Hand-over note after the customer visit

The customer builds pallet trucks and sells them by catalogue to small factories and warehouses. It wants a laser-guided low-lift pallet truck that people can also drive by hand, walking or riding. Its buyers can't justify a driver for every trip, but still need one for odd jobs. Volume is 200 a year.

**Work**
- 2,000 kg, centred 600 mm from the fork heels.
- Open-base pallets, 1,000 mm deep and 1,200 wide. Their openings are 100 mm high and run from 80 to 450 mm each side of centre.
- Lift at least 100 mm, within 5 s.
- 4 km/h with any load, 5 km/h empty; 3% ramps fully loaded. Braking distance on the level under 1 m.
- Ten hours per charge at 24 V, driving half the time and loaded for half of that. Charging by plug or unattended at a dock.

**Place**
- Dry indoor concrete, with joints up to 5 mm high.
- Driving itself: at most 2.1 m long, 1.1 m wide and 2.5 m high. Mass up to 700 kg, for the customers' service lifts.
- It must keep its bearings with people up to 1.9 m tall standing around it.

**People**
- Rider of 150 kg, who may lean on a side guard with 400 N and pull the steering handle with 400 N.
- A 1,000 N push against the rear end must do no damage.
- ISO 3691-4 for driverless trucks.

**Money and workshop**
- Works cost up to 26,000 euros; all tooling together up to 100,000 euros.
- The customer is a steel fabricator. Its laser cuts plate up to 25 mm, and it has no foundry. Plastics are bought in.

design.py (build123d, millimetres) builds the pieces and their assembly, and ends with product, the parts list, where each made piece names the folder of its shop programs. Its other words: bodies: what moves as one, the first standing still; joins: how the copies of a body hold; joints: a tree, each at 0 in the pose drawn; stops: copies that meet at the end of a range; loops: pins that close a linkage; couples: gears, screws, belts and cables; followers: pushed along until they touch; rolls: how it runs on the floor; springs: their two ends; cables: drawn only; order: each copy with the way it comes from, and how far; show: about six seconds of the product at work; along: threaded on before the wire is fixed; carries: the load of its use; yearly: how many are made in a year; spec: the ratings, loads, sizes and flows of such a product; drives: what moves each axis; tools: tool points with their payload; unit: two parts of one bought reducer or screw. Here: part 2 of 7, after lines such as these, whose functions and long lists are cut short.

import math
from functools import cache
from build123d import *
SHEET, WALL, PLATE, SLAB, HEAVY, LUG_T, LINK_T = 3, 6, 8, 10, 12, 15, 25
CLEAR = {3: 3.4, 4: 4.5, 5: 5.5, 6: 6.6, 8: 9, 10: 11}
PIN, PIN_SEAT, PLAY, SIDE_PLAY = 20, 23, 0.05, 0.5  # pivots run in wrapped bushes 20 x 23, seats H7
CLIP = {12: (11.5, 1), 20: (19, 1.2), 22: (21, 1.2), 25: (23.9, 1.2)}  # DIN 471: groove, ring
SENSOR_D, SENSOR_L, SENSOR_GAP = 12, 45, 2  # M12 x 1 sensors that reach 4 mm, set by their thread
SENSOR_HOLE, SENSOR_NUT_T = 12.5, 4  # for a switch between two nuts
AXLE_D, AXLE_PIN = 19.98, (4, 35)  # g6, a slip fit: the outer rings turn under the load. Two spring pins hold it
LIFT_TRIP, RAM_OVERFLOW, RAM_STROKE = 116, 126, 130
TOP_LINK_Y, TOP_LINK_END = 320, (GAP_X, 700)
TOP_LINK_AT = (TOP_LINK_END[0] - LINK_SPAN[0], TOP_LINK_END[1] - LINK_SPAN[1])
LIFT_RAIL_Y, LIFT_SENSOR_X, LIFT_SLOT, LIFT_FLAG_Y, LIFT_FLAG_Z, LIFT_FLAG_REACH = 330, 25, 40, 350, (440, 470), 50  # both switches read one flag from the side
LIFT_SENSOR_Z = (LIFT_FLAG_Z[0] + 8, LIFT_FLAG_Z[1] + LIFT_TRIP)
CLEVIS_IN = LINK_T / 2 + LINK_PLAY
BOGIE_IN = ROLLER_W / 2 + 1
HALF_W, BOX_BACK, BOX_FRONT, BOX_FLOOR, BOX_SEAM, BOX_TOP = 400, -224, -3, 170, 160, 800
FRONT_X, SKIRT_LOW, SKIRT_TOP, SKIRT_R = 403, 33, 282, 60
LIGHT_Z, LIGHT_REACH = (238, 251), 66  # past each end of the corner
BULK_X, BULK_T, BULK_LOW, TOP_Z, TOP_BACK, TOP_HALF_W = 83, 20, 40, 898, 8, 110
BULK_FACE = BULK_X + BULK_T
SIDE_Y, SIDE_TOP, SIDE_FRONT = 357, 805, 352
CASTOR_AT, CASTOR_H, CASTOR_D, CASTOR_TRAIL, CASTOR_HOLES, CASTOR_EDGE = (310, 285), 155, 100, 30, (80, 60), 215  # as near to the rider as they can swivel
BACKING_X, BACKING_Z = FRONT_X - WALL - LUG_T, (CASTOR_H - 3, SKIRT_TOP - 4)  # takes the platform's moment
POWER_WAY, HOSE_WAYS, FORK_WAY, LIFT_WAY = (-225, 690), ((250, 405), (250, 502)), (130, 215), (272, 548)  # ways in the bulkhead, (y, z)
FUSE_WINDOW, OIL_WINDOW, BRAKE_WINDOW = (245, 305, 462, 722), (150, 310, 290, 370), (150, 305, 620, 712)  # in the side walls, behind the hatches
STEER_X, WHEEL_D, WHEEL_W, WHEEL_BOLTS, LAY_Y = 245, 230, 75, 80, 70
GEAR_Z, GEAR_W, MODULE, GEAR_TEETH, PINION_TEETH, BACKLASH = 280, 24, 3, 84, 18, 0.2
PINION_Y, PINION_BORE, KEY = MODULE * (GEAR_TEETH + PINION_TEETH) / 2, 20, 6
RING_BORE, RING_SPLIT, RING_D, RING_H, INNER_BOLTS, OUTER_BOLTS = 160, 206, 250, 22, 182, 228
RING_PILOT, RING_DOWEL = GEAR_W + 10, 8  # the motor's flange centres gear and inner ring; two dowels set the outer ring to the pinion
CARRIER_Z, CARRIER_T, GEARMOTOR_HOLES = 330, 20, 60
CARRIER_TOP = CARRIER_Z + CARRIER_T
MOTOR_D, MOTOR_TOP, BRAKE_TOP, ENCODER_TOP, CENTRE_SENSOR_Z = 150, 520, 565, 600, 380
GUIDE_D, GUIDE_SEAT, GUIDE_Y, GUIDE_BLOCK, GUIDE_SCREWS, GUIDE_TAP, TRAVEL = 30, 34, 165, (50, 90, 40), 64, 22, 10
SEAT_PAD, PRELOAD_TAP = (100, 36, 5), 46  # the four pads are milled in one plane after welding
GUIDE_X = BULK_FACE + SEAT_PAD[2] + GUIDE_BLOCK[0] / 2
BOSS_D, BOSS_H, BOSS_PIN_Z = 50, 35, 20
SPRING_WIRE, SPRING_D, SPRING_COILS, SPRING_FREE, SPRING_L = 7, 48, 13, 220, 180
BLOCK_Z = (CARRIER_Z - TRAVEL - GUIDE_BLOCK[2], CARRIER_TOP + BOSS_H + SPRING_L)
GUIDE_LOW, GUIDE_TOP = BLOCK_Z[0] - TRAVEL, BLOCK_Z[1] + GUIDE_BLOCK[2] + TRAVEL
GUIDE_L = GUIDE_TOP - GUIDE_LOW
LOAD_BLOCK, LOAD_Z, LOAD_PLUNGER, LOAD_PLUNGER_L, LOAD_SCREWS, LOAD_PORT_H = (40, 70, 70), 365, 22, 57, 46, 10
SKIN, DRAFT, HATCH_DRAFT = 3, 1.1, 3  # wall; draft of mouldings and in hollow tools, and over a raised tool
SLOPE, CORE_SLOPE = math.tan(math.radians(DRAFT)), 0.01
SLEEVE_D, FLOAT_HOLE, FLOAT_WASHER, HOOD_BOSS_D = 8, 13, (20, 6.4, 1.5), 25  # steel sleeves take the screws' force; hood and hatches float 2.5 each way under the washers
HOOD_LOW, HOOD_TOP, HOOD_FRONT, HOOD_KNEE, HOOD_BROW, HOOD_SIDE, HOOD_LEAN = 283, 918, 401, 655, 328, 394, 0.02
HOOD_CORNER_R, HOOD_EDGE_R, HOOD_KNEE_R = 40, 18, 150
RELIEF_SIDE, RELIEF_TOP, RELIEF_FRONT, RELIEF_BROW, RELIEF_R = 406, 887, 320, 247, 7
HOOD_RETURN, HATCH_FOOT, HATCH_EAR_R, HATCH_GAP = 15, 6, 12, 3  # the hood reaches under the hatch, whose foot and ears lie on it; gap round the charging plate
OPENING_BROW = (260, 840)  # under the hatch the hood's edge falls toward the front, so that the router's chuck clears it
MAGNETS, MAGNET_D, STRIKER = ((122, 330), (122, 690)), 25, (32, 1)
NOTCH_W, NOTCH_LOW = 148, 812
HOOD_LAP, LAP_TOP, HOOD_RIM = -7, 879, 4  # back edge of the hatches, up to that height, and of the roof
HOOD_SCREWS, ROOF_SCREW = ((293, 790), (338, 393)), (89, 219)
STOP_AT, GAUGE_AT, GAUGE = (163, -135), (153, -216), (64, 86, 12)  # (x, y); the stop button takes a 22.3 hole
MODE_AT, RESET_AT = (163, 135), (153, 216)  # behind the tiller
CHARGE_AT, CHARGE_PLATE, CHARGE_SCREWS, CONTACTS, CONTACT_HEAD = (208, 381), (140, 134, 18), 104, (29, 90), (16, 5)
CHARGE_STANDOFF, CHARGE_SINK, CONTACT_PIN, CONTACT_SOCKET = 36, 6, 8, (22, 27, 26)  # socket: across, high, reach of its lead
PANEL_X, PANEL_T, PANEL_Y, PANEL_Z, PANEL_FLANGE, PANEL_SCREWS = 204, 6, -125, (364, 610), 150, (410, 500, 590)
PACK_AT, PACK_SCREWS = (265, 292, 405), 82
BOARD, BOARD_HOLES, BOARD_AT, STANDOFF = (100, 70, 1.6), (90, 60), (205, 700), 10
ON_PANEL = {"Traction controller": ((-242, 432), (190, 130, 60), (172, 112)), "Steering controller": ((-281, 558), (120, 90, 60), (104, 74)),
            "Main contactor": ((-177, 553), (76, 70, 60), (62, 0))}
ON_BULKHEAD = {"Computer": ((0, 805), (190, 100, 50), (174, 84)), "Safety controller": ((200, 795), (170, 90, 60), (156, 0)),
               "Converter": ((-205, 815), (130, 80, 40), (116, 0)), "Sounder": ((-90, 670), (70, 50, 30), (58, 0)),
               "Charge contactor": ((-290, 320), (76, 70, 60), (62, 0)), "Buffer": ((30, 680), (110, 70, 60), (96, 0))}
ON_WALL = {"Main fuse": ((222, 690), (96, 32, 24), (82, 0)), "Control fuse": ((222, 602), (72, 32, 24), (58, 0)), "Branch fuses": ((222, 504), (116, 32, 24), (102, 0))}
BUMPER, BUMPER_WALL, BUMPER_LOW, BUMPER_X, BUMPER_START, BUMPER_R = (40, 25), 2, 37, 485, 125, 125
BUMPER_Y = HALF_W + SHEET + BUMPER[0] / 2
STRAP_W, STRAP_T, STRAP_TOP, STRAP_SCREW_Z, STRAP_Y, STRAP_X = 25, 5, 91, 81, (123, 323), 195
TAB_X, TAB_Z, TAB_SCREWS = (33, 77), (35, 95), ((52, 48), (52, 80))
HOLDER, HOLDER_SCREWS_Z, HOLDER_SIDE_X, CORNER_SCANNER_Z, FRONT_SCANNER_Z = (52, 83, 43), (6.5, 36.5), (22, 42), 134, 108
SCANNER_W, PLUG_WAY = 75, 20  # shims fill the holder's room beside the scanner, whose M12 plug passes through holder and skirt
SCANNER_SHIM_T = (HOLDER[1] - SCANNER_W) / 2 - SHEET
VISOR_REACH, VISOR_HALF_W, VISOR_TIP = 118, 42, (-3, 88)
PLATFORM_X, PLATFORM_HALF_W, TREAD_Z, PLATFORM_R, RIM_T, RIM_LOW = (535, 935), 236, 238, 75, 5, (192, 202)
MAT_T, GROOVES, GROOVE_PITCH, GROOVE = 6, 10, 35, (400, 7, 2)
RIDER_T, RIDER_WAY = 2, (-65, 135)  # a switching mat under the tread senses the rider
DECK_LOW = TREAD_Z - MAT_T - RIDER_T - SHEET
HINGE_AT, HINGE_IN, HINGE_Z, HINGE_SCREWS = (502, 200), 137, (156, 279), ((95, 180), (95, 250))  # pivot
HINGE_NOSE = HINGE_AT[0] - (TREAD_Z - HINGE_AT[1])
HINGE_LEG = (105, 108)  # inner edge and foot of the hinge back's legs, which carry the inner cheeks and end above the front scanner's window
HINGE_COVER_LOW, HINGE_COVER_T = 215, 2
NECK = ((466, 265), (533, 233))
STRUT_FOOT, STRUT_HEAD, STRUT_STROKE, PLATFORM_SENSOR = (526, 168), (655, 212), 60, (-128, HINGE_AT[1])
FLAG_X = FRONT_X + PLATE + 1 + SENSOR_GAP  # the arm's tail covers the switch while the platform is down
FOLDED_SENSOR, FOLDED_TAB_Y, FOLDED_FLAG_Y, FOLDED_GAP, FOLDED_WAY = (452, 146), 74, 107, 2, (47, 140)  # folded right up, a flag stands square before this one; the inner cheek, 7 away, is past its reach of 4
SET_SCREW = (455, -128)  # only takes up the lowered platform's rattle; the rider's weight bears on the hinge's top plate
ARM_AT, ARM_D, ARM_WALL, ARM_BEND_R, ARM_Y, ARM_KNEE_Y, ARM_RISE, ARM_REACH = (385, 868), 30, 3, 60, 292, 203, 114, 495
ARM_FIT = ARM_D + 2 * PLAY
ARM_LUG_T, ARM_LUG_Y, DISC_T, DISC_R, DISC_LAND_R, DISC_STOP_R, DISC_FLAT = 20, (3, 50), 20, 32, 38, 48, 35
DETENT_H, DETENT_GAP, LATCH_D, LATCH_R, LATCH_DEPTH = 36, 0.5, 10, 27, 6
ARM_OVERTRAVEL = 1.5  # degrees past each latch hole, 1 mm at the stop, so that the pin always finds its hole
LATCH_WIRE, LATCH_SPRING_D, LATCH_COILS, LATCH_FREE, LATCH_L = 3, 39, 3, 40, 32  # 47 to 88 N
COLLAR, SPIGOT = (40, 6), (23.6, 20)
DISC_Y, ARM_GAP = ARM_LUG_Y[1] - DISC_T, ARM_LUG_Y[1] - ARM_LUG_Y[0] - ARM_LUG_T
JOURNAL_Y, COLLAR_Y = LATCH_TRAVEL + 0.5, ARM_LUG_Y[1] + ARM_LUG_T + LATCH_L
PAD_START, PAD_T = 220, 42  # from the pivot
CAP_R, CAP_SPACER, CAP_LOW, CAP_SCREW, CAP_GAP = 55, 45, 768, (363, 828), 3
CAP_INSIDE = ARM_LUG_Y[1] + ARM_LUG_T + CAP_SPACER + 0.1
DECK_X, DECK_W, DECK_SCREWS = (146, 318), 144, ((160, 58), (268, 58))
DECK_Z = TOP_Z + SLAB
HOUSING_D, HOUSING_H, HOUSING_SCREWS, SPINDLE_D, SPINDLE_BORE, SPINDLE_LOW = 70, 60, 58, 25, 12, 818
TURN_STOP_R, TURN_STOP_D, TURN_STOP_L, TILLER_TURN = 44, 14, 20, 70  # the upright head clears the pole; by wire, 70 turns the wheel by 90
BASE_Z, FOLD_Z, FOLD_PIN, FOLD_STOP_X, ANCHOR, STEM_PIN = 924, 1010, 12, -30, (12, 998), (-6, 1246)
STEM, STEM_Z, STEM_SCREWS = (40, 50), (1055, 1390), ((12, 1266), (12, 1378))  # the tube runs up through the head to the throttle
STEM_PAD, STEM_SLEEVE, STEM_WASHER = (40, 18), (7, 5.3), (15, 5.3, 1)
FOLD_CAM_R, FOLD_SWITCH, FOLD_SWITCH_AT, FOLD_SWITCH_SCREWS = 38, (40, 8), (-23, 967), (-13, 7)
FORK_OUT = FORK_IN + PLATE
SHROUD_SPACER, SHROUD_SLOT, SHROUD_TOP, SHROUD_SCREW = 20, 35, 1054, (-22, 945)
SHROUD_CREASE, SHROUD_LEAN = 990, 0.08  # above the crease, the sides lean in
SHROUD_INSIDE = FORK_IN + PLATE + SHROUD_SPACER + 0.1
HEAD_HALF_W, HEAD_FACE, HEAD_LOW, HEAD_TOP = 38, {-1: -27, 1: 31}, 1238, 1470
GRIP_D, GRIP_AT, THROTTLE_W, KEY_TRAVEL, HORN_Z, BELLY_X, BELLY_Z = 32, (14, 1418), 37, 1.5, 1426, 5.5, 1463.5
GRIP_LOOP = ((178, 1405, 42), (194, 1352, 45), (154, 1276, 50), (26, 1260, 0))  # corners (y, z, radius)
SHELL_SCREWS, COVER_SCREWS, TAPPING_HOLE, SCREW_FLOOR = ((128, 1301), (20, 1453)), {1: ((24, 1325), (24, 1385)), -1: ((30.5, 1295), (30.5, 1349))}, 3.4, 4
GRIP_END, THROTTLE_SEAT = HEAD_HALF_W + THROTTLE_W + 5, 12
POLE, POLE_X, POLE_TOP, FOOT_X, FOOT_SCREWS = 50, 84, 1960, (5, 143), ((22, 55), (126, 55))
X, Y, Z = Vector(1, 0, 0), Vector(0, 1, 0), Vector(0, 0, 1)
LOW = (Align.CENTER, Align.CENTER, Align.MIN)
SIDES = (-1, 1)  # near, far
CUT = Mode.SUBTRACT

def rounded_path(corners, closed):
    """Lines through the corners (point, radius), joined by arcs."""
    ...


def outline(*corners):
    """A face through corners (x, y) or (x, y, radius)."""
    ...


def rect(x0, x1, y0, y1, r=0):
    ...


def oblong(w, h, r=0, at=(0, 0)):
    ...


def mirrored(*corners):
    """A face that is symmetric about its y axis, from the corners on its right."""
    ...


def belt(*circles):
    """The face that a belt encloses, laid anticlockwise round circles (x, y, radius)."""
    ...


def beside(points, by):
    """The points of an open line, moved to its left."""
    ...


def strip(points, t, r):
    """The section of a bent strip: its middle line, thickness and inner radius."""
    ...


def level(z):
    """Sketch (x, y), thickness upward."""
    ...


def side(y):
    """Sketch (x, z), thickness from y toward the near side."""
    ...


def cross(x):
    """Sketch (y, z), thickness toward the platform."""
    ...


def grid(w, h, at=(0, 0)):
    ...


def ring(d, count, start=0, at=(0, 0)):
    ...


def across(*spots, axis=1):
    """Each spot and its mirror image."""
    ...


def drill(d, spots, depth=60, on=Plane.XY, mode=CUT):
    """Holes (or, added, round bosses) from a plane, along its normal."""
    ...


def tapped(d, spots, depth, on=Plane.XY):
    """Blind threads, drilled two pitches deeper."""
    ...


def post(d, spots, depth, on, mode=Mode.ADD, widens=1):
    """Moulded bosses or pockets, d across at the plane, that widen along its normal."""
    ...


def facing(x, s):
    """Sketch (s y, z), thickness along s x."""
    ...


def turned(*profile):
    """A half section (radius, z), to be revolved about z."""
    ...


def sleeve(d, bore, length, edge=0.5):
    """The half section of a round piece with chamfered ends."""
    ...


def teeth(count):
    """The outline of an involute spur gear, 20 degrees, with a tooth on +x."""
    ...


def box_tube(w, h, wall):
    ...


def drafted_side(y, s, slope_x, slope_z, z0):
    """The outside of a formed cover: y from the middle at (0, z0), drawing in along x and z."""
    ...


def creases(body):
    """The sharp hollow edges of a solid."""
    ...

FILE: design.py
def make_roller_axle():
    reach = BOGIE_IN + SLAB
    with BuildPart() as shaft:  # seats for two 6204; with the forks raised and its pins out, it is pushed out by hand
        revolve(sleeve(AXLE_D, 0, 2 * reach, 1), Axis.Z)
        drill(AXLE_PIN[0], [(0, z) for z in (SLAB / 2, 2 * reach - SLAB / 2)], on=side(30))
    return shaft.part


# ---------------------------------------------------------------- drive frame
def corner_plane(s):
    """The middle of the skirt's corner; x points out along the diagonal."""
    return Plane((FRONT_X - SKIRT_R, s * (HALF_W - SKIRT_R), 0), (1, s, 0), Z)


SCANNERS = [corner_plane(s).location * Pos(SKIRT_R, 0, CORNER_SCANNER_Z) for s in SIDES] + [Pos(FRONT_X, 0, FRONT_SCANNER_Z)]


def skirt_line(start, by):
    return [(start, by - HALF_W), (FRONT_X - by, by - HALF_W), (FRONT_X - by, HALF_W - by), (start, HALF_W - by)]


def make_skirt():
    with BuildPart() as skirt:
        extrude(level(SKIRT_LOW) * strip(skirt_line(0, WALL / 2), WALL, SKIRT_R - WALL), SKIRT_TOP - SKIRT_LOW)
        for s in SIDES:
            extrude(level(LIGHT_Z[0]) * rect(FRONT_X - SKIRT_R - LIGHT_REACH, FRONT_X, s * (HALF_W - SKIRT_R - LIGHT_REACH), s * HALF_W), LIGHT_Z[1] - LIGHT_Z[0], mode=CUT)
        drill(6, [*TAB_SCREWS, (STRAP_X, STRAP_SCREW_Z)], 2 * HALF_W, side(HALF_W))
        front = cross(FRONT_X - WALL)
        drill(6, across(*[(y, STRAP_SCREW_Z) for y in STRAP_Y], axis=0), on=front)
        drill(CLEAR[10], across(*HINGE_SCREWS, axis=0), on=front)
        drill(SENSOR_D + 2, [PLATFORM_SENSOR], on=front)
        drill(9, [(0, BUMPER_LOW + BUMPER[1] / 2), RIDER_WAY, FOLDED_WAY], on=front)  # leads of the safety edge, the rider switch and the folded switch
        for place in SCANNERS:
            back = Plane(place * cross(-10).location)
            drill(5, [(0, z) for z in HOLDER_SCREWS_Z], 20, back)
            drill(PLUG_WAY, [(0, HOLDER[2] / 2)], 20, back)
    return skirt.part


SEAT_SPOTS = [(s * GUIDE_Y, z + GUIDE_BLOCK[2] / 2) for s in SIDES for z in BLOCK_Z]
BLOCK_SPOTS = [p for at in SEAT_SPOTS for p in grid(GUIDE_SCREWS, 0, at)]
LOAD_SPOTS = grid(LOAD_SCREWS, 0, (0, LOAD_Z + LOAD_BLOCK[2] / 2))


def make_bulkhead():
    wide, narrow = HALF_W - WALL, SIDE_Y + SLAB
    with BuildPart() as plate:
        extrude(mirrored((wide, BULK_LOW), (wide, SKIRT_TOP - 4), (narrow, SKIRT_TOP - 4), (narrow, TOP_Z, 25), (25, TOP_Z), (25, TOP_Z - 38, 10)), BULK_T)
        for s in SIDES:
            extrude(rect(s * TOP_LINK_Y - CLEVIS_IN, s * TOP_LINK_Y + CLEVIS_IN, TOP_LINK_END[1] - 18, TOP_LINK_END[1] + RAM_STROKE + 18, 6), BULK_T, mode=CUT)
        drill(60, [POWER_WAY])
        drill(40, HOSE_WAYS)
        drill(30, [*across(FORK_WAY, axis=0), LIFT_WAY])
        drill(CLEAR[10], BLOCK_SPOTS)
        drill(10, LOAD_SPOTS)
        drill(5, [p for at, case, holes in ON_BULKHEAD.values() for p in grid(*holes, at)])
        drill(3, grid(*BOARD_HOLES, BOARD_AT))
    return plate.part


def make_lift_rail():
    with BuildPart() as plate:  # each switch is set in its slot
        with BuildSketch():
            low, top = LIFT_SENSOR_Z[0] - LIFT_SLOT + 8, LIFT_SENSOR_Z[1] + LIFT_SLOT - 8
            add(outline((LIFT_SENSOR_X - 16, low, 8), (BULK_X, low), (BULK_X, top), (LIFT_SENSOR_X - 16, top, 8)))
            with Locations(*[(LIFT_SENSOR_X, z) for z in LIFT_SENSOR_Z]):
                SlotOverall(LIFT_SLOT, SENSOR_HOLE, rotation=90, mode=CUT)
        extrude(amount=WALL)
    return plate.part


def seat_pad(t):
    with BuildPart() as pad:
        extrude(oblong(*SEAT_PAD[:2], 3), t)
        drill(CLEAR[10], grid(GUIDE_SCREWS, 0))
    return pad.part


def make_seat_pad():
    return seat_pad(SEAT_PAD[2])


def make_castor_plate():
    front, out = FRONT_X - WALL, HALF_W - WALL
    with BuildPart() as plate:
        extrude(outline((BULK_FACE, CASTOR_EDGE), (front, CASTOR_EDGE), (front, out - 80), (front - 80, out), (BULK_FACE, out)), LUG_T)
        drill(8, grid(*CASTOR_HOLES, CASTOR_AT))
    return plate.part


def make_backing_plate():
    with BuildPart() as plate:
        extrude(rect(-CASTOR_EDGE, CASTOR_EDGE, *BACKING_Z), LUG_T)
        drill(10, across(*HINGE_SCREWS, axis=0))
        drill(SENSOR_D + 2, [PLATFORM_SENSOR])
    return plate.part


def make_backing_gusset():
    low, top, front = CASTOR_H + LUG_T, BACKING_Z[1], FRONT_X - WALL
    with BuildPart() as plate:
        extrude(outline((front, low), (front, top), (BACKING_X - 5, top), (front - 100, low + 10), (front - 100, low)), PLATE)
    return plate.part


PANEL_SPOTS = [(PANEL_FLANGE + 15, z) for z in PANEL_SCREWS]
PACK_SPOTS = grid(PACK_SCREWS, 0, PACK_AT[::2])
FUSE_SPOTS = [(x, z + s * holes[0] / 2) for (x, z), case, holes in ON_WALL.values() for s in SIDES]


def side_wall(near):
    low = CASTOR_H + LUG_T
    with BuildPart() as plate:
        extrude(outline((BULK_FACE, low), (SIDE_FRONT - 40, low), (SIDE_FRONT, low + 50), (SIDE_FRONT, HOOD_KNEE - 15), (HOOD_SCREWS[0][0] + 15, SIDE_TOP, 10), (BULK_FACE, SIDE_TOP)), SLAB)
        drill(40, [TOP_LINK_AT])
        drill(CLEAR[8], HOOD_SCREWS)  # room for the screws' tips
        drill(6, MAGNETS)
        if near:
            extrude(rect(*FUSE_WINDOW, 15), SLAB, mode=CUT)
            drill(5, FUSE_SPOTS)
            drill(CLEAR[6], PANEL_SPOTS)
            extrude(rect(215, 315, 215, 305, 15), SLAB, mode=CUT)  # way for the charging leads
            drill(6, grid(CHARGE_SCREWS, 0, CHARGE_AT))
            drill(8, [(CHARGE_AT[0] + x, CHARGE_AT[1] + z) for x, z in CONTACT_SPOTS])
        else:
            drill(CLEAR[10], PACK_SPOTS)
            for window in (OIL_WINDOW, BRAKE_WINDOW):
                extrude(rect(*window, 15), SLAB, mode=CUT)
    return plate.part


def make_near_side_wall():
    return side_wall(True)


def make_far_side_wall():
    return side_wall(False)


def make_top_plate():
    corners = [(TOP_BACK, TOP_HALF_W, 8), (300, TOP_HALF_W, 8), (300, DECK_W / 2 - 2), (345, DECK_W / 2 - 2)]
    with BuildPart() as plate:
        extrude(outline(*corners, *[(c[0], -c[1], *c[2:]) for c in reversed(corners)]), SLAB)
        drill(42, [(POLE_X, 0)])
        drill(HOUSING_D + 2, [(STEER_X, 0)])
        drill(8, across(*FOOT_SCREWS, *DECK_SCREWS))
    return plate.part


def make_top_gusset():
    with BuildPart() as plate:
        extrude(outline((BULK_FACE, TOP_Z), (BULK_FACE, TOP_Z - 120), (290, TOP_Z - 18), (290, TOP_Z)), PLATE)
        drill(40, [(BULK_FACE + 60, TOP_Z - 45)])
    return plate.part


def hood_boss(t):
    with BuildPart() as disc:
        Cylinder(HOOD_BOSS_D / 2, t, align=LOW)
        drill(6, [(0, 0)])
    return disc.part


def make_short_boss():
    return hood_boss(PLATE)


def make_long_boss():
    return hood_boss(LUG_T)


def make_power_panel():
    with BuildPart() as panel:
        extrude(level(PANEL_Z[0]) * strip([(PANEL_FLANGE, PANEL_T / 2 - SIDE_Y), (PANEL_X - PANEL_T / 2, PANEL_T / 2 - SIDE_Y), (PANEL_X - PANEL_T / 2, PANEL_Y)], PANEL_T, 8), PANEL_Z[1] - PANEL_Z[0])
        drill(6, PANEL_SPOTS, PANEL_T, side(PANEL_T - SIDE_Y))
        drill(5, [p for at, case, holes in ON_PANEL.values() for p in grid(*holes, at)], PANEL_T, cross(PANEL_X - PANEL_T))
    return panel.part


def make_interface_board():
    with BuildPart() as board:
        extrude(oblong(*BOARD[:2]), BOARD[2])
        drill(3.2, grid(*BOARD_HOLES))
    return board.part


# ---------------------------------------------------------------- suspension and steering
GUIDES = across((GUIDE_X - STEER_X, GUIDE_Y))
DOWEL_SPOTS = ring(OUTER_BOLTS, 2, 45)


def make_carrier():
    with BuildPart() as plate:
        extrude(belt((0, 0, RING_D / 2 + 5), (0, PINION_Y, 56), (*GUIDES[1], 28), (*GUIDES[0], 28)), CARRIER_T)
        drill(RING_SPLIT - 2, [(0, 0)])
        drill(GUIDE_D, GUIDES)
        drill(40, [(0, PINION_Y)])  # pilot of the gear motor
        drill(CLEAR[8], ring(OUTER_BOLTS, 8, 22.5))
        drill(RING_DOWEL - 0.02, DOWEL_SPOTS)
        drill(6, grid(GEARMOTOR_HOLES, GEARMOTOR_HOLES, (0, PINION_Y)))
    return plate.part


def make_rod_boss():
    with BuildPart() as hub:
        revolve(sleeve(BOSS_D, GUIDE_D, BOSS_H), Axis.Z)
        drill(8, [(0, BOSS_PIN_Z)], 2 * BOSS_D, side(BOSS_D))
    return hub.part


def make_sensor_tab():
    with BuildPart() as tab:
        extrude(outline((-12, CARRIER_TOP - CENTRE_SENSOR_Z), (12, CARRIER_TOP - CENTRE_SENSOR_Z), (12, 12, 8), (-12, 12, 8)), WALL)
        drill(SENSOR_D, [(0, 0)])
    return tab.part


def make_guide_rod():
    with BuildPart() as rod:
        revolve(sleeve(GUIDE_D - PLAY, 0, GUIDE_L, 1), Axis.Z)
        tapped(10, [(0, 0)], GUIDE_TAP)
        tapped(10, [(0, 0)], PRELOAD_TAP, -level(GUIDE_L))  # this screw draws the upper block down on its spring, and keeps both captive
        drill(8, [(0, CARRIER_TOP + BOSS_PIN_Z - GUIDE_LOW)], 2 * GUIDE_D, side(GUIDE_D))
    return rod.part


def make_stop_washer():
    with BuildPart() as disc:
        Cylinder(23, WALL, align=LOW)
        drill(CLEAR[10], [(0, 0)])
    return disc.part


def make_guide_block():
    d, w, h = GUIDE_BLOCK
    with BuildPart() as block:
        Box(d, w, h, align=LOW)
        drill(GUIDE_SEAT, [(0, 0)])
        tapped(10, grid(GUIDE_SCREWS, 0, (0, h / 2)), GUIDE_TAP, cross(-d / 2))
    return block.part


def make_suspension_spring():
    with BuildPart() as spring:
        Cylinder(SPRING_D / 2, SPRING_L, align=LOW)
        drill(SPRING_D - 2 * SPRING_WIRE, [(0, 0)], SPRING_L)
    return spring.part


def make_steering_gear():
    with BuildPart() as gear:
        extrude(teeth(GEAR_TEETH), GEAR_W, Z)
        drill(RING_BORE, [(0, 0)])
        drill(CLEAR[8], ring(INNER_BOLTS, 8, 22.5))
    return gear.part


KEYWAY_TO = PINION_BORE / 2 + 2.8  # DIN 6885, 6 x 6


def make_steering_pinion():
    with BuildPart() as gear:
        extrude(teeth(PINION_TEETH), GEAR_W + 1, Z)
        drill(PINION_BORE, [(0, 0)])
        extrude(rect(0, KEYWAY_TO, -KEY / 2, KEY / 2), GEAR_W + 1, mode=CUT)
    return gear.part


# ---------------------------------------------------------------- hood
def hood_profile(wall, low, back):
    line = beside([(HOOD_FRONT, low), (HOOD_FRONT, HOOD_KNEE), (HOOD_BROW, HOOD_TOP - SLOPE * HOOD_BROW), (back, HOOD_TOP - SLOPE * back)], wall)
    return [(back, low), line[0], (*line[1], HOOD_KNEE_R - wall), line[2], (back, line[3][1])]


def hood_side(s, wall):
    return drafted_side(HOOD_SIDE - wall, s, SLOPE, HOOD_LEAN, HOOD_LOW)


def hood_body(wall, low, back):
    """The hood's outside, or with wall its inside, down to low and back to x = back."""
    with BuildPart() as hood:
        extrude(side(0) * outline(*hood_profile(wall, low, back)), RELIEF_SIDE + 5, both=True)
        for s in SIDES:
            split(bisect_by=hood_side(s, wall), keep=Keep.BOTTOM)
        fillet([e for e in hood.edges() if abs(e.center().Y) > 300 and e.center().X > HOOD_BROW and e.center().Z > low + 9], HOOD_CORNER_R - wall)
        fillet([e for e in hood.faces().sort_by(Axis.Z)[-1].edges() if e.center().X > back + 1], HOOD_EDGE_R - wall)
    return hood.part


def relief(by, low, back, brow=(RELIEF_BROW, RELIEF_TOP - 8)):
    """The outline of a hatch, moved inward by so much, down to low and back to x = back."""
    line = beside([(RELIEF_FRONT, low), (RELIEF_FRONT, HOOD_KNEE + 5), brow, (back, RELIEF_TOP + (brow[1] - RELIEF_TOP) * back / brow[0])], by)
    return outline((back, low), line[0], (*line[1], 100 - by), (*line[2], 38 - by), (back, line[3][1]))


def hatch_body(s, wall):
    low, back, floor = HOOD_LOW - 30, HOOD_LAP - 30, SIDE_Y + wall
    rise = RELIEF_SIDE - wall - floor
    with BuildPart() as hatch:
        extrude(side(s * floor) * relief(wall - (rise + wall) * math.tan(math.radians(HATCH_DRAFT)), low, back), rise, Y * s, taper=HATCH_DRAFT)
        fillet(hatch.faces().sort_by(Axis.Y)[-1 if s > 0 else 0].edges(), RELIEF_R - wall)
        with BuildPart():
            extrude(side(s * floor) * rect(back - 30, HOOD_FRONT, low - 30, HOOD_TOP + 20), rise, Y * s)
            split(bisect_by=hood_side(s, wall - SKIN), keep=Keep.BOTTOM)
        fillet([e for e in creases(hatch.part) if e.center().X > back + 9 and e.center().Z > low + 9], 3 + wall)
    return hatch.part


def hatch_outline():
    corner = (HOOD_RIM, LAP_TOP)
    with BuildSketch() as sketch:
        add(relief(-HATCH_FOOT, HOOD_LOW, HOOD_LAP))
        for x, z in HOOD_SCREWS:
            add(belt((x, z, HATCH_EAR_R), (x - 2 * HATCH_EAR_R, z, HATCH_EAR_R)))
        add(outline((HOOD_LAP - 5, LAP_TOP - 16), corner, (HOOD_RIM, HOOD_TOP), (HOOD_LAP - 5, HOOD_TOP)), mode=CUT)  # the lid rises past the hatch's top
        fillet([v for v in sketch.vertices() if math.dist((v.X, v.Y), corner) < 1 or any(HATCH_EAR_R + 0.5 < math.dist((v.X, v.Y), p) < 2 * HATCH_EAR_R for p in HOOD_SCREWS)], 4)
    return sketch.face()


def charge_window(by=0):
    return oblong(CHARGE_PLATE[0] + 2 * (HATCH_GAP - by), CHARGE_PLATE[1] + 2 * (HATCH_GAP - by), 20 + HATCH_GAP - by, CHARGE_AT)


def on_hood_side(x, z, s):
    return Plane((x, s * (HOOD_SIDE - SLOPE * x - HOOD_LEAN * (z - HOOD_LOW)), z), z_dir=(SLOPE, s, HOOD_LEAN))


def on_hood_top(x, y):
    return Plane((x, y, HOOD_TOP - SLOPE * x), (1, 0, -SLOPE), (SLOPE, 0, 1))


ON_CHARGE = side(-SIDE_Y - SLAB - CHARGE_STANDOFF).shift_origin((CHARGE_AT[0], -SIDE_Y - SLAB - CHARGE_STANDOFF, CHARGE_AT[1]))  # the plate stands on the side wall, in a window of the hatch
HOOD_SWITCHES = [on_hood_top(*p) for p in (STOP_AT, GAUGE_AT, MODE_AT, RESET_AT)]
HOOD_FIXINGS = [on_hood_side(*p, s) for p in HOOD_SCREWS for s in SIDES] + [on_hood_top(*p) for p in across(ROOF_SCREW)]
CONTACT_SPOTS = across((CONTACTS[0], CONTACTS[1] / 2))


def hood_opening():
    return relief(HOOD_RETURN, HOOD_LOW - 20, -20, OPENING_BROW)


def make_hood():
    outside, inside = hood_body(0, HOOD_LOW, HOOD_RIM), hood_body(SKIN, HOOD_LOW - 20, -20)
    with BuildPart() as hood:
        add(outside)
        add(inside, mode=CUT)
        extrude(side(0) * hood_opening(), RELIEF_SIDE, both=True, mode=CUT)  # the hatches cover these openings
        extrude(level(NOTCH_LOW) * rect(-1, HOOD_FRONT, -NOTCH_W / 2, NOTCH_W / 2), HOOD_TOP, mode=CUT)  # pole, tiller and arm pivots pass here
        for place in HOOD_FIXINGS:
            drill(FLOAT_HOLE, [(0, 0)], 6, place.offset(-4.5))
        for place in HOOD_SWITCHES:
            drill(22.3, [(0, 0)], 6, place.offset(-4.5))
    return hood.part


def hatch(s):
    outside, inside, rim = hatch_body(s, 0), hatch_body(s, SKIN), hatch_outline()
    with BuildPart() as cover:
        add(outside)
        add(inside, mode=CUT)
        extrude(side(s * (SIDE_Y + SLAB)) * rim, 50, Y * s, mode=Mode.INTERSECT)
        for p in HOOD_SCREWS:
            drill(FLOAT_HOLE, [(0, 0)], 6, on_hood_side(*p, s).offset(-1.5))
        if s < 0:
            extrude(side(-SIDE_Y) * charge_window(), 60, -Y, mode=CUT)
    return cover.part


def make_near_hatch():
    return hatch(-1)


def make_far_hatch():
    return hatch(1)


def make_charge_plate():
    w, h, t = CHARGE_PLATE
    with BuildPart() as plate:
        extrude(oblong(w, h, 20), t)
        drill(SLEEVE_D + 0.1, grid(CHARGE_SCREWS, 0))
        drill(11, grid(CHARGE_SCREWS, 0), on=level(t - CHARGE_SINK))
        drill(CONTACT_PIN + 0.2, CONTACT_SPOTS)
        drill(CONTACT_HEAD[0], CONTACT_SPOTS, on=level(t - CONTACT_HEAD[1]))
    return plate.part


CONTACT_L, CONTACT_TIGHT = 36, 0.08


def make_charge_contact():
    r, h, pin_r = (CONTACT_HEAD[0] + CONTACT_TIGHT) / 2, CONTACT_HEAD[1], CONTACT_PIN / 2
    with BuildPart() as stud:  # its knurled head is pressed into the plate; its pin plugs into a socket on the frame
        revolve(turned((0, -h), (r - 0.5, -h), (r, 0.5 - h), (r, 0), (pin_r, 0), (pin_r, CONTACT_L - 1), (pin_r - 1, CONTACT_L), (0, CONTACT_L)), Axis.Z)
    return stud.part


def cap_side(s, wall):
    return Plane((CAP_SCREW[0], s * (CAP_INSIDE + SKIN - wall), CAP_SCREW[1]), z_dir=(SLOPE, s, 0))

def cap_body(wall):
    low, top = CAP_LOW - 15 + 2 * wall, ARM_AT[1] + CAP_R - wall
    with BuildPart() as cap:
        extrude(side(0) * belt((*ARM_AT, CAP_R - wall), (280, top + SLOPE * (ARM_AT[0] - 280), 0), (280, low - 2, 0), (358, low, 0)), 2 * CAP_INSIDE, both=True)
        for s in SIDES:
            split(bisect_by=cap_side(s, wall), keep=Keep.BOTTOM)
        fillet([e for e in cap.edges() if abs(e.center().Y) > 100 and e.center().X > 325], 6 - wall)
    return cap.part


def cap_moulding():
    outside, inside, seat = cap_body(0), cap_body(SKIN), hood_profile(-CAP_GAP, HOOD_LOW, 0)
    seat[3] = (*seat[3], HOOD_EDGE_R + CAP_GAP)
    with BuildPart() as cap:
        add(outside)
        add(inside, mode=CUT)
        extrude(side(0) * outline(*seat), HALF_W, both=True, mode=CUT)
        split(bisect_by=cross(DECK_X[1] + 2))
        extrude(side(0) * belt((*ARM_AT, ARM_D / 2 + 1.5), (300, ARM_AT[1], ARM_D / 2 + 3.5)), HALF_W, both=True, mode=CUT)
    return cap.part


def make_arm_cap():
    with BuildPart() as cap:
        add(cap_moulding())
        drill(CLEAR[5], [CAP_SCREW], 2 * HALF_W, side(HALF_W))
    return cap.part


# ---------------------------------------------------------------- bumper and scanner brackets
BUMPER_LINE = [(BUMPER_START, -BUMPER_Y), (BUMPER_X, -BUMPER_Y), (BUMPER_X, BUMPER_Y), (BUMPER_START, BUMPER_Y)]
BUMPER_MID = BUMPER_LOW + BUMPER[1] / 2


def bumper_path():
    return rounded_path([(Vector(*p, BUMPER_MID), r) for p, r in zip(BUMPER_LINE, (0, BUMPER_R, BUMPER_R, 0))], False)


def make_bumper_bar():
    with BuildPart() as bar:
        sweep(cross(BUMPER_START) * Pos(-BUMPER_Y, BUMPER_MID) * box_tube(*BUMPER, BUMPER_WALL), bumper_path())
        drill(8, [(0, BUMPER_MID)], 2 * BUMPER[0], cross(BUMPER_X - BUMPER[0]))
    return bar.part


def strap(reach):
    low = BUMPER_LOW + BUMPER[1] + STRAP_T / 2
    with BuildPart() as angle:
        extrude(side(0) * strip([(STRAP_T / 2, STRAP_TOP), (STRAP_T / 2, low), (reach, low)], STRAP_T, STRAP_T), STRAP_W / 2, both=True)
        drill(CLEAR[6], [(0, STRAP_SCREW_Z)], on=cross(0))
    return angle.part


def make_front_strap():
    return strap(BUMPER_X - FRONT_X)


def make_side_strap():
    return strap(BUMPER_Y - HALF_W + 5)


def make_bumper_tab():
    with BuildPart() as tab:
        extrude(outline((TAB_X[0], TAB_Z[0], 2), (BUMPER_START + 35, TAB_Z[0], 2), (BUMPER_START + 35, BUMPER_MID + 5, 2), (TAB_X[1], BUMPER_MID + 5, 2), (TAB_X[1], TAB_Z[1], 2), (TAB_X[0], TAB_Z[1], 2)), SHEET)
        drill(CLEAR[6], TAB_SCREWS)
    return tab.part


def make_scanner_holder():
    d, w, h = HOLDER
    y = (w - SHEET) / 2
    with BuildPart() as holder:
        extrude(strip([(d, -y), (SHEET / 2, -y), (SHEET / 2, y), (d, y)], SHEET, SHEET), h)
        drill(CLEAR[5], [(0, z) for z in HOLDER_SCREWS_Z], SHEET, cross(0))
        drill(PLUG_WAY, [(0, h / 2)], SHEET, cross(0))
        drill(CLEAR[4], [(x, h / 2) for x in HOLDER_SIDE_X], w, side(w / 2))
    return holder.part


def make_scanner_spacer():
    d, w, h = HOLDER
    with BuildPart() as block:
        extrude(rect(-w / 2, w / 2, 0, h), LINK_T)
        drill(CLEAR[5], [(0, z) for z in HOLDER_SCREWS_Z])
        drill(PLUG_WAY, [(0, h / 2)])
    return block.part


def make_scanner_shim():
    (first, last), r = HOLDER_SIDE_X, CLEAR[4] / 2
    with BuildPart() as plate:  # slides in from the front, astride both screws; its thickness is picked at assembly
        extrude(rect(first - 9, HOLDER[0], -15, 15, 2), SCANNER_SHIM_T)
        extrude(belt((0, 0, r), (last, 0, r)), SCANNER_SHIM_T, mode=CUT)
    return plate.part


def visor(whole):
    u, v = VISOR_TIP
    with BuildPart() as plate:
        extrude(outline((VISOR_REACH, -VISOR_HALF_W, 6), (VISOR_REACH, VISOR_HALF_W, 6), (u + 6, v + 8, 3), (u - 3, v - 1), (u - 3, 1 - v), (u + 6, -v - 8, 3)), SHEET)
        diagonal = (SKIRT_R + 0.4) * math.sqrt(2)
        extrude(outline((diagonal, 0, SKIRT_R + 0.4), (diagonal - 120, 120), (diagonal - 120, -120)), SHEET, mode=CUT)  # follows the skirt
        if not whole:
            split(bisect_by=side(HOLDER[1] / 2), keep=Keep.BOTTOM)
            split(bisect_by=cross(SKIRT_R + HOLDER[0] - 8), keep=Keep.BOTTOM)
    return plate.part


def make_scanner_visor():
    return visor(True)


def make_scanner_wing():
    return visor(False)


# ---------------------------------------------------------------- platform
def make_hinge_back():
    with BuildPart() as plate:
        extrude(mirrored((HINGE_LEG[0], HINGE_Z[0], 8), HINGE_LEG, (HINGE_IN, HINGE_LEG[1]), (HINGE_IN, HINGE_Z[1] - PLATE)), PLATE)
        drill(CLEAR[10], across(*HINGE_SCREWS, axis=0))
        drill(SENSOR_D, [PLATFORM_SENSOR])
    return plate.part


def make_hinge_top():
    with BuildPart() as plate:  # the platform's tails bear under it, the folded tread against its edge
        extrude(rect(FRONT_X, HINGE_NOSE, -HINGE_IN, HINGE_IN), PLATE)
        drill(6, [SET_SCREW])
    return plate.part


def make_hinge_cheek():
    (x, z), (sx, sz), (low, top) = HINGE_AT, STRUT_FOOT, HINGE_Z
    with BuildPart() as plate:
        extrude(outline((FRONT_X, low), (sx + 8, low, 10), (sx + 8, sz + 10, 8), (x + 26, sz + 22), (x + 26, z + 26, 24), (HINGE_NOSE - 1, z + 26, 6), (HINGE_NOSE - 1, top, 6), (FRONT_X, top)), PLATE)
        drill(PIN, [HINGE_AT])
        drill(5.98, [STRUT_FOOT])
    return plate.part


def make_inner_cheek():
    (x, z), back, low = HINGE_AT, FRONT_X + PLATE, HINGE_LEG[1]
    with BuildPart() as plate:  # holds the pin from the arm's other side, and passes under the folding neck
        extrude(outline((back, low), (x - 20, low, 20), (x + 24, z - 20, 20), (x + 24, z + 24, 22), (x - 24, z + 24, 22), (x - 24, z - 12, 12), (x - 66, z - 46, 8), (back, z)), PLATE)
        drill(PIN, [HINGE_AT])
    return plate.part


def make_hinge_cover():
    with BuildPart() as sheet:
        extrude(outline((FRONT_X, HINGE_COVER_LOW), (HINGE_NOSE - 2, HINGE_COVER_LOW, 6), (HINGE_NOSE - 2, HINGE_Z[1] - 1, 6), (FRONT_X, HINGE_Z[1] - 1)), HINGE_COVER_T)
    return sheet.part


def tread(by):
    half, front = PLATFORM_HALF_W - by, PLATFORM_X[1] - by
    return outline((PLATFORM_X[0], -half), (front, -half, PLATFORM_R - by), (front, half, PLATFORM_R - by), (PLATFORM_X[0], half))


def make_platform_deck():
    with BuildPart() as plate:
        extrude(tread(RIM_T), SHEET)
    return plate.part


def make_platform_rim():
    (back, front), y = PLATFORM_X, PLATFORM_HALF_W - RIM_T / 2
    with BuildPart() as rim:
        extrude(level(RIM_LOW[0]) * strip([(back, -y), (front - RIM_T / 2, -y), (front - RIM_T / 2, y), (back, y)], RIM_T, PLATFORM_R - RIM_T), TREAD_Z - RIM_LOW[0])
        extrude(side(0) * outline((back, RIM_LOW[0]), (front - PLATFORM_R - 15, RIM_LOW[1]), (front + 1, RIM_LOW[1]), (front + 1, RIM_LOW[0] - 1)), HALF_W, both=True, mode=CUT)
    return rim.part


def make_platform_arm():
    (x, z), stop, end = HINGE_AT, HINGE_Z[1] - PLATE, PLATFORM_X[1] - 30
    with BuildPart() as arm:
        extrude(outline((x - 52, stop), (x - 52, stop - 20), (FLAG_X, z + 8), (FLAG_X, z - 8), (x - 20, z - 26, 24), (x + 30, z - 26), (end, DECK_LOW - 15), (end, DECK_LOW), (NECK[1][0], DECK_LOW), NECK[1], NECK[0], (HINGE_NOSE - 1, stop)), LUG_T)
        drill(PIN_SEAT, [HINGE_AT])
    return arm.part


def make_platform_neck():
    with BuildPart() as plate:
        extrude(rect(0, math.dist(*NECK), 1 - HINGE_IN, HINGE_IN - 1), SHEET)
    return plate.part


def make_folded_flag():
    (x, z), (sx, sz), way = HINGE_AT, FOLDED_SENSOR, (Vector(NECK[1]) - Vector(NECK[0])).normalized()
    with BuildPart() as plate:  # its round end lies a quarter turn from the switch
        extrude(belt((x + sz - z, z + x - sx, SENSOR_D), (*tuple(Vector(NECK[0]) + way * 35)[:2], 0), (*NECK[0], 0)), SHEET)
    return plate.part


def make_folded_tab():
    (x, z), foot, r = FOLDED_SENSOR, FRONT_X + PLATE, 11
    with BuildPart() as tab:  # reaches under the neck's path
        extrude(outline((foot, z - r), (x + r, z - r, 10), (x + r, z + r, 10), (foot + 12, z + r, 4), (foot + 6, z + 40), (foot, z + 40)), WALL)
        drill(SENSOR_HOLE, [FOLDED_SENSOR])
    return tab.part


def make_strut_lug():
    with BuildPart() as eye:
        extrude(outline((-11, -11, 8), (11, -11, 8), (11, DECK_LOW - STRUT_HEAD[1]), (-11, DECK_LOW - STRUT_HEAD[1])), PLATE)
        drill(5.98, [(0, 0)])
    return eye.part


def make_mat():
    length, width, depth = GROOVE
    with BuildPart() as mat:
        extrude(tread(RIM_T + 1), MAT_T)
        with BuildSketch(level(MAT_T)):
            with Locations((sum(PLATFORM_X) / 2 - 4, 0)):
                with GridLocations(GROOVE_PITCH, 0, GROOVES, 1):
                    SlotOverall(length, width, rotation=90)
        extrude(amount=-depth, mode=CUT)
    return mat.part


# ---------------------------------------------------------------- guard arms
def arm_line(hand):
    return [Vector(0, hand * (COLLAR_Y + COLLAR[1]), 0), Vector(0, hand * ARM_KNEE_Y, 0), Vector(ARM_RISE, hand * ARM_Y, ARM_RISE), Vector(ARM_REACH, hand * ARM_Y, ARM_RISE)]


ARM_SCREW_Y = DISC_Y + DISC_T / 2  # the screw passes through the journal into the disc's far side
LATCH_AT = (ARM_AT[0], ARM_AT[1] - LATCH_R)


def guard_arm(hand):
    line = arm_line(hand)
    with BuildPart() as arm:
        with BuildSketch(Plane(line[0], X, Y * hand)):
            Circle(ARM_D / 2)
            Circle(ARM_D / 2 - ARM_WALL, mode=CUT)
        sweep(path=rounded_path(list(zip(line, (0, ARM_BEND_R, ARM_BEND_R, 0))), False))
    return arm.part


def make_near_arm():
    return guard_arm(-1)


def make_far_arm():
    return guard_arm(1)


def make_arm_journal():
    r, spigot, length = (ARM_D - PLAY) / 2, SPIGOT[0] / 2, COLLAR_Y - JOURNAL_Y
    seam, end = length + COLLAR[1], length + COLLAR[1] + SPIGOT[1]
    with BuildPart() as shaft:  # welded into the arm's tube
        revolve(turned((0, 0), (r - 1, 0), (r, 1), (r, length), (COLLAR[0] / 2, length), (COLLAR[0] / 2, seam), (spigot, seam), (spigot, end - 1), (spigot - 1, end), (0, end)), Axis.Z)
        drill(10.2, [(0, ARM_SCREW_Y - JOURNAL_Y)], 2 * ARM_D, cross(-ARM_D))
    return shaft.part


def make_latch_spring():
    with BuildPart() as spring:
        Cylinder(LATCH_SPRING_D / 2, LATCH_L, align=LOW)
        drill(LATCH_SPRING_D - 2 * LATCH_WIRE, [(0, 0)], LATCH_L)
    return spring.part


PAD_PROFILE = ((0, -21, 8), (135, -27, 150), (215, -79, 110), (310, -84, 16), (310, 22, 16), (190, 36, 500), (55, 36, 110), (0, 21, 8))


def make_arm_pad():
    with BuildPart() as pad:
        extrude(side(0) * outline(*PAD_PROFILE), PAD_T / 2, both=True)
        fillet([e for e in pad.edges() if abs(e.center().Y) > PAD_T / 2 - 0.1], 7)
        drill(ARM_FIT, [(0, 0)], ARM_REACH - PAD_START + 2, cross(0))
    return pad.part


def make_arm_lug():
    with BuildPart() as plate:
        extrude(belt((283, TOP_Z, 0), (283, TOP_Z - 36, 0), (*CAP_SCREW, 10), (*LATCH_AT, 13), (*ARM_AT, 28), (345, TOP_Z, 0)), ARM_LUG_T)
        drill(GUIDE_SEAT, [ARM_AT])
        drill(LATCH_D - 0.02, [LATCH_AT])
        drill(5, [CAP_SCREW])
    return plate.part


def make_detent_block():
    with BuildPart() as block:
        extrude(oblong(ARM_GAP, DETENT_H), LINK_T)
        drill(SENSOR_D, [(0, 0)])
    return block.part


def make_detent_disc():
    far, stop = DISC_STOP_R + 1, DETENT_H / 2
    flat = Plane(Vector(1, 1, 0).normalized() * DISC_FLAT + Z * (DISC_T / 2), z_dir=(-1, -1, 0))
    with BuildPart() as disc:
        with BuildSketch():
            Circle(DISC_STOP_R)
            add(Rot(0, 0, -ARM_OVERTRAVEL) * rect(-far, 0, -far, stop), mode=CUT)  # a quarter turn and the overtravel between the two stop faces
            add(Rot(0, 0, ARM_OVERTRAVEL) * rect(-far, stop, -far, 0), mode=CUT)
            Circle(DISC_R)
            add(Face(Wire.make_circle(DISC_LAND_R)) & rect(-stop / 2, far, -far, 0))  # covers the arm switch when the arm is folded
            fillet(vertices().filter_by(lambda corner: Vector(corner).length < DISC_LAND_R + 1), 1)
            add(Rot(0, 0, 45) * rect(DISC_FLAT, far, -far, far), mode=CUT)
        extrude(amount=DISC_T)
        drill(ARM_D, [(0, 0)])
        drill(LATCH_D + 0.2, [(0, -LATCH_R), (LATCH_R, 0)])  # raised, folded
        drill(10.2, [(0, 0)], DISC_FLAT, flat)
        drill(10, [(0, 0)], 2 * DISC_FLAT, flat)
    return disc.part


# ---------------------------------------------------------------- tiller
def make_tiller_deck():
    with BuildPart() as deck:
        with BuildSketch():
            add(rect(DECK_X[0] - STEER_X, DECK_X[1] - STEER_X, -DECK_W / 2, DECK_W / 2, 6))
            SlotArc(Edge.make_three_point_arc(*[ring(2 * TURN_STOP_R, 1, 180 + turn)[0] for turn in (-TILLER_TURN, 0, TILLER_TURN)]), TURN_STOP_D + 0.6, mode=CUT)  # ends the turn
        extrude(amount=SLAB)
        drill(42, [(0, 0)])
        drill(CLEAR[8], across(*[(x - STEER_X, y) for x, y in DECK_SCREWS]))
        drill(CLEAR[5], ring(HOUSING_SCREWS, 4, 45))
        drill(9.5, ring(HOUSING_SCREWS, 4, 45), on=level(SLAB - 5))
    return deck.part


def make_tiller_housing():
    r, h = HOUSING_D / 2, HOUSING_H
    with BuildPart() as housing:  # seats 47 H7 for two 6005
        revolve(turned((r - 0.5, 0), (r, 0.5), (r, h - 0.5), (r - 0.5, h), (24, h), (23.5, h - 0.5), (23.5, h - 12), (21, h - 12), (21, 12), (23.5, 12), (23.5, 0.5), (24, 0)), Axis.Z)
        tapped(5, ring(HOUSING_SCREWS, 4, 45), 14, -level(h))
        tapped(4, ring(HOUSING_SCREWS, 2), 12)
    return housing.part


def make_tiller_spindle():
    r, b, (groove, t) = SPINDLE_D / 2, SPINDLE_BORE / 2, CLIP[SPINDLE_D]
    clip, seat, base = (z - SPINDLE_LOW for z in (DECK_Z - HOUSING_H, DECK_Z, BASE_Z))
    with BuildPart() as spindle:
        revolve(turned((b, 0), (r - 1, 0), (r, 1), (r, clip - t - 0.1), (groove / 2, clip - t - 0.1), (groove / 2, clip), (r, clip), (r, seat), (16, seat), (16, base), (11, base), (11, base + PLATE - 0.5), (10.5, base + PLATE), (b, base + PLATE)), Axis.Z)
    return spindle.part


def make_tiller_base():
    with BuildPart() as plate:
        extrude(rect(-80, 44, -50, 50, 8), PLATE)
        drill(22.3, [(0, 0)])
        drill(TURN_STOP_D + 0.3, [(-TURN_STOP_R, 0)])
    return plate.part


def make_turn_stop():
    with BuildPart() as bar:
        Cylinder(TURN_STOP_D / 2, TURN_STOP_L, align=LOW)
    return bar.part


FOLD_SWITCH_SPOTS = [(FOLD_SWITCH_AT[0] + x, FOLD_SWITCH_AT[1]) for x in FOLD_SWITCH_SCREWS]


def make_tiller_cheek():
    low = BASE_Z + PLATE
    with BuildPart() as plate:
        extrude(outline((-52, low), (36, low), (22, FOLD_Z + 20, 18), (-46, FOLD_Z + 18, 14)), PLATE)
        drill(FOLD_PIN, [(0, FOLD_Z)])
        drill(FOLD_PIN + 0.3, [(FOLD_STOP_X, FOLD_Z)])
        drill(8.5, [ANCHOR])  # the strut's pin passes here
        drill(5, [SHROUD_SCREW])
        drill(CLEAR[3], FOLD_SWITCH_SPOTS)
    return plate.part


def make_fold_stop():
    with BuildPart() as bar:
        Cylinder(FOLD_PIN / 2, 2 * FORK_OUT, align=LOW)
    return bar.part


def make_strut_anchor():
    with BuildPart() as plate:
        extrude(belt((16, BASE_Z + PLATE, 0), (36, BASE_Z + PLATE, 0), (*ANCHOR, 9)), WALL)
        drill(5.98, [ANCHOR])
    return plate.part


def make_stem_cheek():
    stop = FOLD_PIN / 2
    with BuildPart() as plate:
        with BuildSketch():
            Circle(FOLD_CAM_R)  # covers the tiller switch from 20 to 80 degrees; above and below, the truck brakes
            add(rect(FOLD_CAM_R - 7, 40, -14, 8), mode=CUT)
            add(rect(-40, stop, -40, stop), mode=CUT)  # a quarter turn between the two stop faces
            Circle(22)
            add(outline((-15, 0), (15, 0), (15, 85, 4), (-15, 85, 4)))
        extrude(amount=PLATE)
        drill(FOLD_PIN + 2, [(0, 0)])
    return plate.part


def make_tiller_stem():
    low, top = STEM_Z
    with BuildPart() as tube:
        extrude(level(low) * box_tube(*STEM, SHEET), top - low)
        drill(5.98, [STEM_PIN], STEM[1], side(STEM[1] / 2))
        drill(5, across(*STEM_SCREWS, axis=0), on=facing(0, -1))
    return tube.part


def make_stem_pad():
    with BuildPart() as plate:  # lengthens the head's threads
        extrude(oblong(*STEM_PAD, 2), SHEET)
        drill(5, grid(2 * STEM_SCREWS[0][0], 0))
    return plate.part


def shroud_body(wall):
    profile = [(51, BASE_Z - 5), (26, SHROUD_TOP), (-50, SHROUD_TOP), (-79, FOLD_Z - 5), (-90, BASE_Z - 5)]
    half = lambda z: SHROUD_INSIDE + SKIN - wall - SLOPE * (z - SHROUD_SCREW[1])
    with BuildPart() as shroud:
        extrude(side(0) * outline(*[(*p, r and r - wall) for p, r in zip(beside(profile, wall), (0, 8, 40, 60, 0))]), 2 * SHROUD_INSIDE, both=True)
        extrude(cross(0) * mirrored((half(BASE_Z - 10), BASE_Z - 10), (half(SHROUD_CREASE), SHROUD_CREASE, 60 - wall), (half(SHROUD_CREASE) - SHROUD_LEAN * 70, SHROUD_CREASE + 70)), 100, both=True, mode=Mode.INTERSECT)
        rims = shroud.edges() - shroud.edges().filter_by(Axis.X).filter_by_position(Axis.Z, 0, SHROUD_TOP - 10)
        fillet([e for e in rims if abs(e.center().Y) > 40 and e.center().Z > BASE_Z + 1], 6 - wall)
    return shroud.part


def shroud_moulding():
    outside, inside = shroud_body(0), shroud_body(SKIN)
    with BuildPart() as shroud:
        add(outside)
        add(inside, mode=CUT)
        split(bisect_by=level(BASE_Z))
        extrude(level(SHROUD_TOP + 1) * rect(-27, 60, -SHROUD_SLOT, SHROUD_SLOT, 4), SHROUD_TOP - FOLD_Z + 27, -Z, taper=DRAFT, mode=CUT)  # the stem folds down here
    return shroud.part


def make_tiller_shroud():
    with BuildPart() as shroud:
        add(shroud_moulding())
        drill(CLEAR[5], [SHROUD_SCREW], 2 * HALF_W, side(HALF_W))
    return shroud.part


def head_body(s, wall):
    """The front (1) or back (-1) half of the tiller head: its outside, or with wall its inside."""
    (gx, gz), w = GRIP_AT, HEAD_HALF_W - wall
    parting, tip = facing(gx, s), 12 - wall
    root = abs(HEAD_FACE[s] - gx) - 2 - wall
    wing = beside([(0, 1257), GRIP_LOOP[2], (176, 1318), (0, 1383)], wall)
    with BuildPart() as head:
        for hand in SIDES:
            with BuildPart():
                extrude(parting * outline(*[(s * hand * max(y, 20), z, r) for (y, z), r in zip(wing, (0, 50 - wall, 0, 0))]), root + 8, X * s, taper=3)
                split(bisect_by=Plane((gx + s * root, hand * HEAD_HALF_W, 0), z_dir=(s * 138, hand * (root - tip), 0)), keep=Keep.BOTTOM)
                split(bisect_by=parting.offset(root + 1), keep=Keep.BOTTOM)
            path = rounded_path([(Vector(gx, hand * y, z), r) for y, z, r in ((GRIP_END - 1, gz, 0), *GRIP_LOOP)], False)
            sweep(Plane(path @ 0, X, path % 0) * Face(Wire.make_circle(GRIP_D / 2 - wall)), path)
        split(bisect_by=parting)
        end, flare = GRIP_END + wall, GRIP_D * SLOPE
        extrude(level(gz - GRIP_D / 2 - 1) * outline((gx, -end), (gx + s * GRIP_D, -end - flare), (gx + s * GRIP_D, end + flare), (gx, end)), GRIP_D + 2, mode=CUT)  # room for the throttles
        extrude(parting * rect(-w, w, HEAD_LOW + wall, HEAD_TOP - wall, 6 - wall), root + 2, X * s, taper=DRAFT)
    return head.part


def screw_pockets(spots, floor):
    post(8.6, across(*spots, axis=0), 45, floor, CUT)


def hollowed(outside, inside):
    """Lays a moulding's wall round the bosses that are already there."""
    add(outside, mode=Mode.INTERSECT)
    add(outside - inside)


def shell_pockets(s):
    """The front shell takes the screws' heads; the back shell's long bosses are cored out from behind."""
    if s > 0:
        screw_pockets(SHELL_SCREWS, facing(GRIP_AT[0] + SCREW_FLOOR, s))
    else:
        post(5, across(SHELL_SCREWS[1], axis=0), 30, facing(GRIP_AT[0] - 16, s), CUT)


STEM_SEAT = -STEM[0] / 2 - SHEET  # the pads' face
